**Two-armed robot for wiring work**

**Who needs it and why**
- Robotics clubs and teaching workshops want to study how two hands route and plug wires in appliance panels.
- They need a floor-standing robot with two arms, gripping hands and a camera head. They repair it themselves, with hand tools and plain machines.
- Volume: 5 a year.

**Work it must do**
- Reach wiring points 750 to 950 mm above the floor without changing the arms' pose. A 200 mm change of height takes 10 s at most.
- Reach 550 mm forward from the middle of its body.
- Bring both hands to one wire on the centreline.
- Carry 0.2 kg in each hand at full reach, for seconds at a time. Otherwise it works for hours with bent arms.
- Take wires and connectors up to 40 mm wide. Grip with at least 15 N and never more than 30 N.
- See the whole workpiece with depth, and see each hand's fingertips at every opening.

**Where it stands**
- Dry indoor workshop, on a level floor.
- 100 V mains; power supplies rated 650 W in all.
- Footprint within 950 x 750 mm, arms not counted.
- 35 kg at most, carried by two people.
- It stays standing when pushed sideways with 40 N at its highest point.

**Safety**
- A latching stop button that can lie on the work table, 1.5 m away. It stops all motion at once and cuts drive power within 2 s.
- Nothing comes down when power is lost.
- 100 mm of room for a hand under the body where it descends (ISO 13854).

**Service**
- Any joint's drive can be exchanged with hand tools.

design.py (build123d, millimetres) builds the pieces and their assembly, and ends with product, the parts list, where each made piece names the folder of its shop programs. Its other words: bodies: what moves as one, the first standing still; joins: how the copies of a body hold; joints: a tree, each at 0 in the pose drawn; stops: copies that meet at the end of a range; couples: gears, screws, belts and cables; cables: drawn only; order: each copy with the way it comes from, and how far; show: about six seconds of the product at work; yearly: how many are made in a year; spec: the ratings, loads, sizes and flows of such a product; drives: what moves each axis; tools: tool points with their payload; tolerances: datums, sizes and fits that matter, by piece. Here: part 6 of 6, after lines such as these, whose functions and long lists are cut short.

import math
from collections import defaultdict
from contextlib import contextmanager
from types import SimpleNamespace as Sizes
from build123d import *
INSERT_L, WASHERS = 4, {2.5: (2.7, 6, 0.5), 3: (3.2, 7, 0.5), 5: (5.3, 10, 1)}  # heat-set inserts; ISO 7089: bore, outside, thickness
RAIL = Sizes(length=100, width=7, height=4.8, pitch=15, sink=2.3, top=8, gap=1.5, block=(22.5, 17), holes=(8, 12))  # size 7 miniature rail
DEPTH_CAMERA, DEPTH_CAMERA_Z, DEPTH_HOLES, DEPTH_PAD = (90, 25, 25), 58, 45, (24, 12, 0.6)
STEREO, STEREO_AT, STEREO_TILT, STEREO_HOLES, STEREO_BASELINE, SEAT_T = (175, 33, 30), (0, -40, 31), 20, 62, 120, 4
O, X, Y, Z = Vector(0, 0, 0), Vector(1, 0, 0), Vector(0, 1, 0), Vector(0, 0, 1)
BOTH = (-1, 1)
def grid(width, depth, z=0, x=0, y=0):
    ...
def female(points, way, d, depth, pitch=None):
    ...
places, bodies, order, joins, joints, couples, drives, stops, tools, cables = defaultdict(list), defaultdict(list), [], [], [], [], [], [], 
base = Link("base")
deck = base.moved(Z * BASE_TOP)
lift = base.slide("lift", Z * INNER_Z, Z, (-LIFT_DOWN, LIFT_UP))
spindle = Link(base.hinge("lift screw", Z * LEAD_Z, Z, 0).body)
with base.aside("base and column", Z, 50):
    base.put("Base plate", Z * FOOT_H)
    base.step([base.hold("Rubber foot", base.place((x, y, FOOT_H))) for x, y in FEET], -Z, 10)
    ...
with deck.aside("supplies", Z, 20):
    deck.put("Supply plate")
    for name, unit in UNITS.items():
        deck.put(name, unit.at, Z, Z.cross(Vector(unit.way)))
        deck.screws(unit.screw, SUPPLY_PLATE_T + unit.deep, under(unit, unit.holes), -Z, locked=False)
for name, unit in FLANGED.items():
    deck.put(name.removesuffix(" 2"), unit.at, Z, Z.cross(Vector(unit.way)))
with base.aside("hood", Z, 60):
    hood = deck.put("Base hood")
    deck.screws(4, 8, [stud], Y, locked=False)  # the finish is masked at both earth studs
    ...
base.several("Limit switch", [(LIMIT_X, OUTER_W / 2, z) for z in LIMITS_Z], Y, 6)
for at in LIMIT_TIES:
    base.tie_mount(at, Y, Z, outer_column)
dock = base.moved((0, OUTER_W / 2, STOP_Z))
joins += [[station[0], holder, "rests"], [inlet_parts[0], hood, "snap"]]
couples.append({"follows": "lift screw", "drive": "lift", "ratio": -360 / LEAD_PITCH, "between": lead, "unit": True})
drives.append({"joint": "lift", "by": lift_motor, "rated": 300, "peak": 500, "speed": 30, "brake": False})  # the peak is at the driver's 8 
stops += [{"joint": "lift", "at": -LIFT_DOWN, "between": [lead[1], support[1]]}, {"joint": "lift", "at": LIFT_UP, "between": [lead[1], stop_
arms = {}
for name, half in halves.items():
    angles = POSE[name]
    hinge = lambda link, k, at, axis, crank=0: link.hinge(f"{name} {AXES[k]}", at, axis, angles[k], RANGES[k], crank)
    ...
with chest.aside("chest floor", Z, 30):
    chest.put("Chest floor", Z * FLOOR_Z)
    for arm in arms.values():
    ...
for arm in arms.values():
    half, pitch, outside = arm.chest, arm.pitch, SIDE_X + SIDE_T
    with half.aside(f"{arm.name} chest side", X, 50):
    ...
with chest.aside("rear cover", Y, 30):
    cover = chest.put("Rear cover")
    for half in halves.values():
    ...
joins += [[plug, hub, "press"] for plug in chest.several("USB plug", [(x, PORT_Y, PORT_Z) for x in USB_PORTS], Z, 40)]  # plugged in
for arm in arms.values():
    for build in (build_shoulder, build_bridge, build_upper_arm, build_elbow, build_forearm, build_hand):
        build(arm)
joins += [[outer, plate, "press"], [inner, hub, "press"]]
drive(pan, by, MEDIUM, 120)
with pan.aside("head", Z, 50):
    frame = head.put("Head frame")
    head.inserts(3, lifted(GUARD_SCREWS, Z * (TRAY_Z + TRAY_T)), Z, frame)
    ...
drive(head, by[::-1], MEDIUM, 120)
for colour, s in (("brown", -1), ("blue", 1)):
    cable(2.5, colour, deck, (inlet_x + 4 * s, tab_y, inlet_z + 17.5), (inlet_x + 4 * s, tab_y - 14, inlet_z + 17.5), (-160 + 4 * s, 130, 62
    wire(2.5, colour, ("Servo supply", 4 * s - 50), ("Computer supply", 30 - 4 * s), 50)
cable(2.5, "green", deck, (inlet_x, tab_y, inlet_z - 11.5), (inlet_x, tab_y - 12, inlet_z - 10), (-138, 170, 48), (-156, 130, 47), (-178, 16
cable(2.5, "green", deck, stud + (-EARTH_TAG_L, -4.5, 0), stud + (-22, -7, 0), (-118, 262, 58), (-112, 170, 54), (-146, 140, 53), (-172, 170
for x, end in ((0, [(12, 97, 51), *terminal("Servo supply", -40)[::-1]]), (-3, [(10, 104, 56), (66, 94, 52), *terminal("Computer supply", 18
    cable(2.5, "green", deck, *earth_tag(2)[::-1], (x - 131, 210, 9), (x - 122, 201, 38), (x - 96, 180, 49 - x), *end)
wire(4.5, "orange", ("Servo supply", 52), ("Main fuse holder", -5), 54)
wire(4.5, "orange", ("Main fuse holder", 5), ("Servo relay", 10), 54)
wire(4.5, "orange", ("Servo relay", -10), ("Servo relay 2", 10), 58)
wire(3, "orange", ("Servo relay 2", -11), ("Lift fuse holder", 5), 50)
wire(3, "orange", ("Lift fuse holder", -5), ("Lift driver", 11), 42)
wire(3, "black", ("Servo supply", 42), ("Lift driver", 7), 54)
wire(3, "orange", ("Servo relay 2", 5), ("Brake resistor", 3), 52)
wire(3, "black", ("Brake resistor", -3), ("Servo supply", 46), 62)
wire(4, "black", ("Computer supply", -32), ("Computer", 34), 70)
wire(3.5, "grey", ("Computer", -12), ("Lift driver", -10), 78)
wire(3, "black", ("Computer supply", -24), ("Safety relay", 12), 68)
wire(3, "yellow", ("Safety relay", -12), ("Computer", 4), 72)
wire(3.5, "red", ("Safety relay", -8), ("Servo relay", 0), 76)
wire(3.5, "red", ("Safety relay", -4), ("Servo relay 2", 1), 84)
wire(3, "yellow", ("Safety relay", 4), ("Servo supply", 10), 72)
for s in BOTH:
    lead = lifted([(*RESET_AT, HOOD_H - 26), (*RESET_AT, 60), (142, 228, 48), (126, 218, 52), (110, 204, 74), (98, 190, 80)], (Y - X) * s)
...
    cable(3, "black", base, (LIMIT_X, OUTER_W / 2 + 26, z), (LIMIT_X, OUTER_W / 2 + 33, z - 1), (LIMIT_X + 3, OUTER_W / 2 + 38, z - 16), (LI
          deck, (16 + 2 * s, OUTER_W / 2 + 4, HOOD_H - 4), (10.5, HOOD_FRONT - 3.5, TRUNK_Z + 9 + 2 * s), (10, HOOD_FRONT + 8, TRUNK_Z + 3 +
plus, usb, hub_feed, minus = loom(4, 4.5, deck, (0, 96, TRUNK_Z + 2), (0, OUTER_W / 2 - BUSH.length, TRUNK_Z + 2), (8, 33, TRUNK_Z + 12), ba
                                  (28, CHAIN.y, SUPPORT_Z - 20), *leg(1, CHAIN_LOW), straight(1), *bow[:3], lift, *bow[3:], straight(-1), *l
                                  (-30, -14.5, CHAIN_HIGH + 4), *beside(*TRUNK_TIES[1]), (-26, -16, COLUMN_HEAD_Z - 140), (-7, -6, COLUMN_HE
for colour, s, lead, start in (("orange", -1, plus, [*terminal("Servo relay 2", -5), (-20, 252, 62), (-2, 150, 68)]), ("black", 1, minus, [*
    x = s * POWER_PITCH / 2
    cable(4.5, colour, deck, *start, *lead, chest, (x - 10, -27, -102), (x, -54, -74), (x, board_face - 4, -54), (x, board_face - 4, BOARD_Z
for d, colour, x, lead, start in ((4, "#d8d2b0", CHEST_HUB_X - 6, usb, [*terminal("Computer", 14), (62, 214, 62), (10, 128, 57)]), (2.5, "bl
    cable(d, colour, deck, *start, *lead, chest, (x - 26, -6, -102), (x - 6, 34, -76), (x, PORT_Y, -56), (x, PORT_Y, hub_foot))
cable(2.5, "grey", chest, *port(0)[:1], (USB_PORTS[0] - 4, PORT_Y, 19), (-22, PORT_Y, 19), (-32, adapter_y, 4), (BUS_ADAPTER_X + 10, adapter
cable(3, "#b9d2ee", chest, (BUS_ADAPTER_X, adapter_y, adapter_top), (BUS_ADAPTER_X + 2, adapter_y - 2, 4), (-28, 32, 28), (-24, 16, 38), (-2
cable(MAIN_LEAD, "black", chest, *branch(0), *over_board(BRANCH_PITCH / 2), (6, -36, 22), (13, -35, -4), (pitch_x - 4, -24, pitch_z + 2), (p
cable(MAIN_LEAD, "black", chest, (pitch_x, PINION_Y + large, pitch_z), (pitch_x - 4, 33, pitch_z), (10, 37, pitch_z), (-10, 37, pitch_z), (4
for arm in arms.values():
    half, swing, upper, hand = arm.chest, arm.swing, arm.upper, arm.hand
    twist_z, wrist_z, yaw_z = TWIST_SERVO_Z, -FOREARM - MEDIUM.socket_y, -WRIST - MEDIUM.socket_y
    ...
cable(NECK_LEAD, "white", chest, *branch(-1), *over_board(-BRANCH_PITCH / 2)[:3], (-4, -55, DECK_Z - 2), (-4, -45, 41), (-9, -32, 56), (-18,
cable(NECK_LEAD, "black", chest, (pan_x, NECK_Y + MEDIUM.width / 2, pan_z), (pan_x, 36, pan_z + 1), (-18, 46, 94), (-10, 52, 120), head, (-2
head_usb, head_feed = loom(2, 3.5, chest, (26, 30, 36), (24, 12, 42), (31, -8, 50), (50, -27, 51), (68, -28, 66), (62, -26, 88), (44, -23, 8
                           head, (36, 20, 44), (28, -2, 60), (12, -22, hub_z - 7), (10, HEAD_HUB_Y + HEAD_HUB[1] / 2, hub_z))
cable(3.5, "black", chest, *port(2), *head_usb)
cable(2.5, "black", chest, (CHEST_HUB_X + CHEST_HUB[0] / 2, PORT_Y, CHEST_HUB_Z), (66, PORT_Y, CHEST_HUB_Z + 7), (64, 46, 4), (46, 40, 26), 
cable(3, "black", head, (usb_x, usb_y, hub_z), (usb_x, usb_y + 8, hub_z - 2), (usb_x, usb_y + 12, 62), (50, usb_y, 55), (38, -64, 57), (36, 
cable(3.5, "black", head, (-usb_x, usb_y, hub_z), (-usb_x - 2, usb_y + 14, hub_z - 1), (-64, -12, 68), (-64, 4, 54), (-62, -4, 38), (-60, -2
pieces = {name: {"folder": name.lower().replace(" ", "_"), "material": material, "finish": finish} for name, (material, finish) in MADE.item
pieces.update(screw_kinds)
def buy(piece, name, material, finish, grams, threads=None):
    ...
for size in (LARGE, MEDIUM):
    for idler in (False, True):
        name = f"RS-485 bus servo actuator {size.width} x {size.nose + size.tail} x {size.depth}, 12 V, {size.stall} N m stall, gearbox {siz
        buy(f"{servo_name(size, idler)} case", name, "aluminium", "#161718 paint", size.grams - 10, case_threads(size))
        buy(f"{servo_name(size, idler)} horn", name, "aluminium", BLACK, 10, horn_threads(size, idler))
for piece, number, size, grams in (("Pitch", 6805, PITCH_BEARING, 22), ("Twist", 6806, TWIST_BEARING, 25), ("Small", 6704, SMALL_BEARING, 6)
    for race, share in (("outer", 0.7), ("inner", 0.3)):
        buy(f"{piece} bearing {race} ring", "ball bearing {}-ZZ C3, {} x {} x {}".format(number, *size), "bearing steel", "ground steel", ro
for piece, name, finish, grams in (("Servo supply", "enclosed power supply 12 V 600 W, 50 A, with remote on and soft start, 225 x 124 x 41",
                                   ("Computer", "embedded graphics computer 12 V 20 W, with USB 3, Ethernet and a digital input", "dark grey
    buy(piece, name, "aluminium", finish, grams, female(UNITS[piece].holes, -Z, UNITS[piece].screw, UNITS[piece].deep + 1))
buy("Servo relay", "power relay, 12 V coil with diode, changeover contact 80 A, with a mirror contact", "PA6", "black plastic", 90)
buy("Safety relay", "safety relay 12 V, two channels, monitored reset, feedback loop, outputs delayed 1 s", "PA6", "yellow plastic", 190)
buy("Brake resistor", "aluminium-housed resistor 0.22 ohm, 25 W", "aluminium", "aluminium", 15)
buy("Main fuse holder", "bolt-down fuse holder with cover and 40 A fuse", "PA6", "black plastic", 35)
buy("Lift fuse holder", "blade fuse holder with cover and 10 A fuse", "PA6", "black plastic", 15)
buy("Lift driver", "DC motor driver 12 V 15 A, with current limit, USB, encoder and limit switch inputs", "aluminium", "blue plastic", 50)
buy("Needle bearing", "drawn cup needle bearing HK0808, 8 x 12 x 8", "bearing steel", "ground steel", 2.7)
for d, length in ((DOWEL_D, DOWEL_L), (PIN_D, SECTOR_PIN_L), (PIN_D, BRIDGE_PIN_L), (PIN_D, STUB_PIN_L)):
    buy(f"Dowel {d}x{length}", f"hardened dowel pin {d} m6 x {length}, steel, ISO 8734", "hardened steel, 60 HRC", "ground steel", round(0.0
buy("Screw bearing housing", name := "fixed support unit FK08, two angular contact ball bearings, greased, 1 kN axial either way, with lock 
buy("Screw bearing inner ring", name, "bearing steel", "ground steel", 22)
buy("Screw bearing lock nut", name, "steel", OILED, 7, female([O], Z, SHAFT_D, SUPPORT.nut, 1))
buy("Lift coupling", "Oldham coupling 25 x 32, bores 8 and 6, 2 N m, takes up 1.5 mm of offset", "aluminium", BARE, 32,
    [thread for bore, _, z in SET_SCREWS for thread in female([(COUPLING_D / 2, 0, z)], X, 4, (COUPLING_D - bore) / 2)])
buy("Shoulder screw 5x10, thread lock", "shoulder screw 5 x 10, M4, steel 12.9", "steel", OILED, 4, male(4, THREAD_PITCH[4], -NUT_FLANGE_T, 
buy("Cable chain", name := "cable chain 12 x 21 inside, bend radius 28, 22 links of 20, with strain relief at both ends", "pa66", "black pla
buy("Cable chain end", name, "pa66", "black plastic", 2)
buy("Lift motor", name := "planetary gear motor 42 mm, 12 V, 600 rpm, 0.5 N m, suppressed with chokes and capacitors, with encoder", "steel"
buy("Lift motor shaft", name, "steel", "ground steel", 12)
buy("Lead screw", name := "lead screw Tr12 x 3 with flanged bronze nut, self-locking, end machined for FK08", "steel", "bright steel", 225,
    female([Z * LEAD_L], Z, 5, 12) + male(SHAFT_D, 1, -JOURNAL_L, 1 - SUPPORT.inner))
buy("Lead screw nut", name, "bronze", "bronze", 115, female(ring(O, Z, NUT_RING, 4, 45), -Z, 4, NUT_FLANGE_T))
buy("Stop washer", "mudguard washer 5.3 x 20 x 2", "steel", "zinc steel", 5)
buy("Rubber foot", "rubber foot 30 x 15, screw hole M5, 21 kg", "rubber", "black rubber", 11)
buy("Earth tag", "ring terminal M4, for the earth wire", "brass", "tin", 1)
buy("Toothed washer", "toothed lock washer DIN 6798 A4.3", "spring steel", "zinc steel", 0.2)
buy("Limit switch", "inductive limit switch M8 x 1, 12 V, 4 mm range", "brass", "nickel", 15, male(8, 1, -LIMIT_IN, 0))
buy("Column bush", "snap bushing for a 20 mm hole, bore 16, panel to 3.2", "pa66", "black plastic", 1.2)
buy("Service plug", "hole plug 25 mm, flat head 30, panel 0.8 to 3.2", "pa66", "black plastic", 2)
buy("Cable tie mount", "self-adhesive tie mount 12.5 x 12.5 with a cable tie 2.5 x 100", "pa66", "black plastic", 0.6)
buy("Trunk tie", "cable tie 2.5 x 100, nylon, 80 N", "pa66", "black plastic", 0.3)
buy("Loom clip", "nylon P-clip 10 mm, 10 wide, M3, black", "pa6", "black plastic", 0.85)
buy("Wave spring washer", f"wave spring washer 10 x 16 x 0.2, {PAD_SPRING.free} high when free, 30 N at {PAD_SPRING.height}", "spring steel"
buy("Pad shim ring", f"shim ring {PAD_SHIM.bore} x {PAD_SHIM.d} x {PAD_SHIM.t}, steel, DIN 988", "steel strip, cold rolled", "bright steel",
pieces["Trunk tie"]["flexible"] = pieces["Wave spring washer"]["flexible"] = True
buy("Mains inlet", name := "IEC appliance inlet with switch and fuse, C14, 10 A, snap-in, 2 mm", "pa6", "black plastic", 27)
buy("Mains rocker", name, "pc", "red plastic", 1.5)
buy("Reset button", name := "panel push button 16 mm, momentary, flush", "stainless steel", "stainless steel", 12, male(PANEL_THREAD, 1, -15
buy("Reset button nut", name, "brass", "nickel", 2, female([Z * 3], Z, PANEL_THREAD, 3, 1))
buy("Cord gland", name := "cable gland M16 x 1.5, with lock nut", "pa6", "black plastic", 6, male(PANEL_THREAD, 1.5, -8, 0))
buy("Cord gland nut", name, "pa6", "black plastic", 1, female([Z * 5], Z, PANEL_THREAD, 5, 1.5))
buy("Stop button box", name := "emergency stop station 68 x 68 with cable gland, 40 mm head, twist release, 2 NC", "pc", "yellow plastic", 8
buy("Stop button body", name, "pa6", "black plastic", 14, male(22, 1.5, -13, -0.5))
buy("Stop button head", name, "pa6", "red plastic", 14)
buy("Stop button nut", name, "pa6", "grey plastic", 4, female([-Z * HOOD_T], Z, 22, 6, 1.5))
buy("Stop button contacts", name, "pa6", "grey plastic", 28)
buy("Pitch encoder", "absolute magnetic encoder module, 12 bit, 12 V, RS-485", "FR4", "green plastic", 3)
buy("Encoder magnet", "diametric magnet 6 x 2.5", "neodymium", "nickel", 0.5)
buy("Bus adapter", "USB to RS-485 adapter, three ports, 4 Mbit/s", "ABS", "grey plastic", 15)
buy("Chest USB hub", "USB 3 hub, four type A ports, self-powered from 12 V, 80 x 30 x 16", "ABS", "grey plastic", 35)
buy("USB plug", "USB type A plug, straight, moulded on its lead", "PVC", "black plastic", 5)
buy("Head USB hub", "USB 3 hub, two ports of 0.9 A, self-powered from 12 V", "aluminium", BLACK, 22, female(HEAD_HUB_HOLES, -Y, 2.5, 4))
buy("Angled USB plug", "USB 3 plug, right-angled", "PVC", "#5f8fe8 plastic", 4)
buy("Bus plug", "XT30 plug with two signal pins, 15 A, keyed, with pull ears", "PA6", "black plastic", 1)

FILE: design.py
buy("Camera lead plug", "inline plug of the hand camera's lead, keyed", "PA6", "#c0392b plastic", 1)
buy("Rail", name := "profile rail and carriage miniature 7, standard, 100 long, two carriages, 0.98 kN", "bearing steel", "ground steel", 22)
buy("Carriage", name, "bearing steel", "ground steel", 10, female(grid(*RAIL.holes, RAIL.top), Z, 2, 2.5))
buy("Hand camera", "USB barrel camera 8 x 15, 5 V, sharp from 30 mm", "stainless steel", "black paint", 4)
buy("Stereo camera", "USB stereo camera 175 x 33 x 30, 5 V 2 W", "aluminium", "#2b2f30 paint", 170, female([(s * STEREO_HOLES / 2, 0, 0) for s in BOTH], Y, 3, 5))
buy("Depth camera", name := "USB depth camera 90 x 25 x 25, 5 V 3 W", "aluminium", "aluminium", 55, female([(s * DEPTH_HOLES / 2, 0, 0) for s in BOTH], Y, 3, 4))
buy("Depth camera front", name, "PC", "#34393a plastic", 17)
pieces.update({"Nut M4": {"bought": "ISO4032 M4"}, "Insert M2.5": {"bought": "INSERT M2.5x4"}, "Insert M3": {"bought": "INSERT M3x4"}, **{f"Washer M{d}": {"bought": f"ISO7089 M{d}"} for d in WASHERS},
               "Set screw M4x8, thread lock": {"bought": "ISO4026 M4x8"}, "Countersunk screw M3x10, thread lock": {"bought": "ISO10642 M3x10"}})


def both(**moves):
    return {f"{name} {joint.replace('_', ' ')}": value for name in arms for joint, value in moves.items()}


product = {
    "name": "Dual-arm wiring work robot",
    "yearly": 5,
    "pieces": pieces,
    "bodies": bodies,
    "joins": joins,
    "joints": joints,
    "stops": stops,
    "couples": couples,
    "drives": drives,
    "tools": tools,
    "cables": cables,
    "order": order,
    "tolerances": {"together": [[f"{side} shoulder block", plate] for side in ("Left", "Right") for plate in ("Shoulder plate", "Rear shoulder plate")]
                   + [["Upper arm block", plate] for plate in ("Rear roll plate", "Upper arm plate")]},
    "show": [
        {"move": {"lift": 45, "neck tilt": -25, "neck pan": -30, **both(shoulder_pitch=20, shoulder_roll=15, upper_arm_twist=-25, elbow=-35, wrist_pitch=25, gripper=105)}, "seconds": 1.6},
        {"move": {"lift": 0, "neck tilt": 10, "neck pan": 0, **both(shoulder_pitch=0, shoulder_roll=0, upper_arm_twist=0, elbow=0, wrist_pitch=0, gripper=60)}, "seconds": 1.5},
        {"move": both(gripper=0), "seconds": 0.5},
        {"move": {"lift": 25, "neck pan": 25, **both(shoulder_pitch=10, shoulder_swing=12, upper_arm_twist=-35, elbow=-20, forearm_twist=-40, wrist_yaw=25)}, "seconds": 1.5},
        {"move": {"lift": 0, "neck pan": 0, "neck tilt": 0, **both(shoulder_pitch=0, shoulder_swing=0, upper_arm_twist=-8, elbow=0, forearm_twist=0, wrist_yaw=0)}, "seconds": 1.2},
        {"move": {"lift": 15, **both(gripper=80)}, "seconds": 0.7},
    ],
    "spec": {"grams": 27000, "volts": 100, "watts": 650},  # the mass is an estimate; the watts are the supplies' rating
}
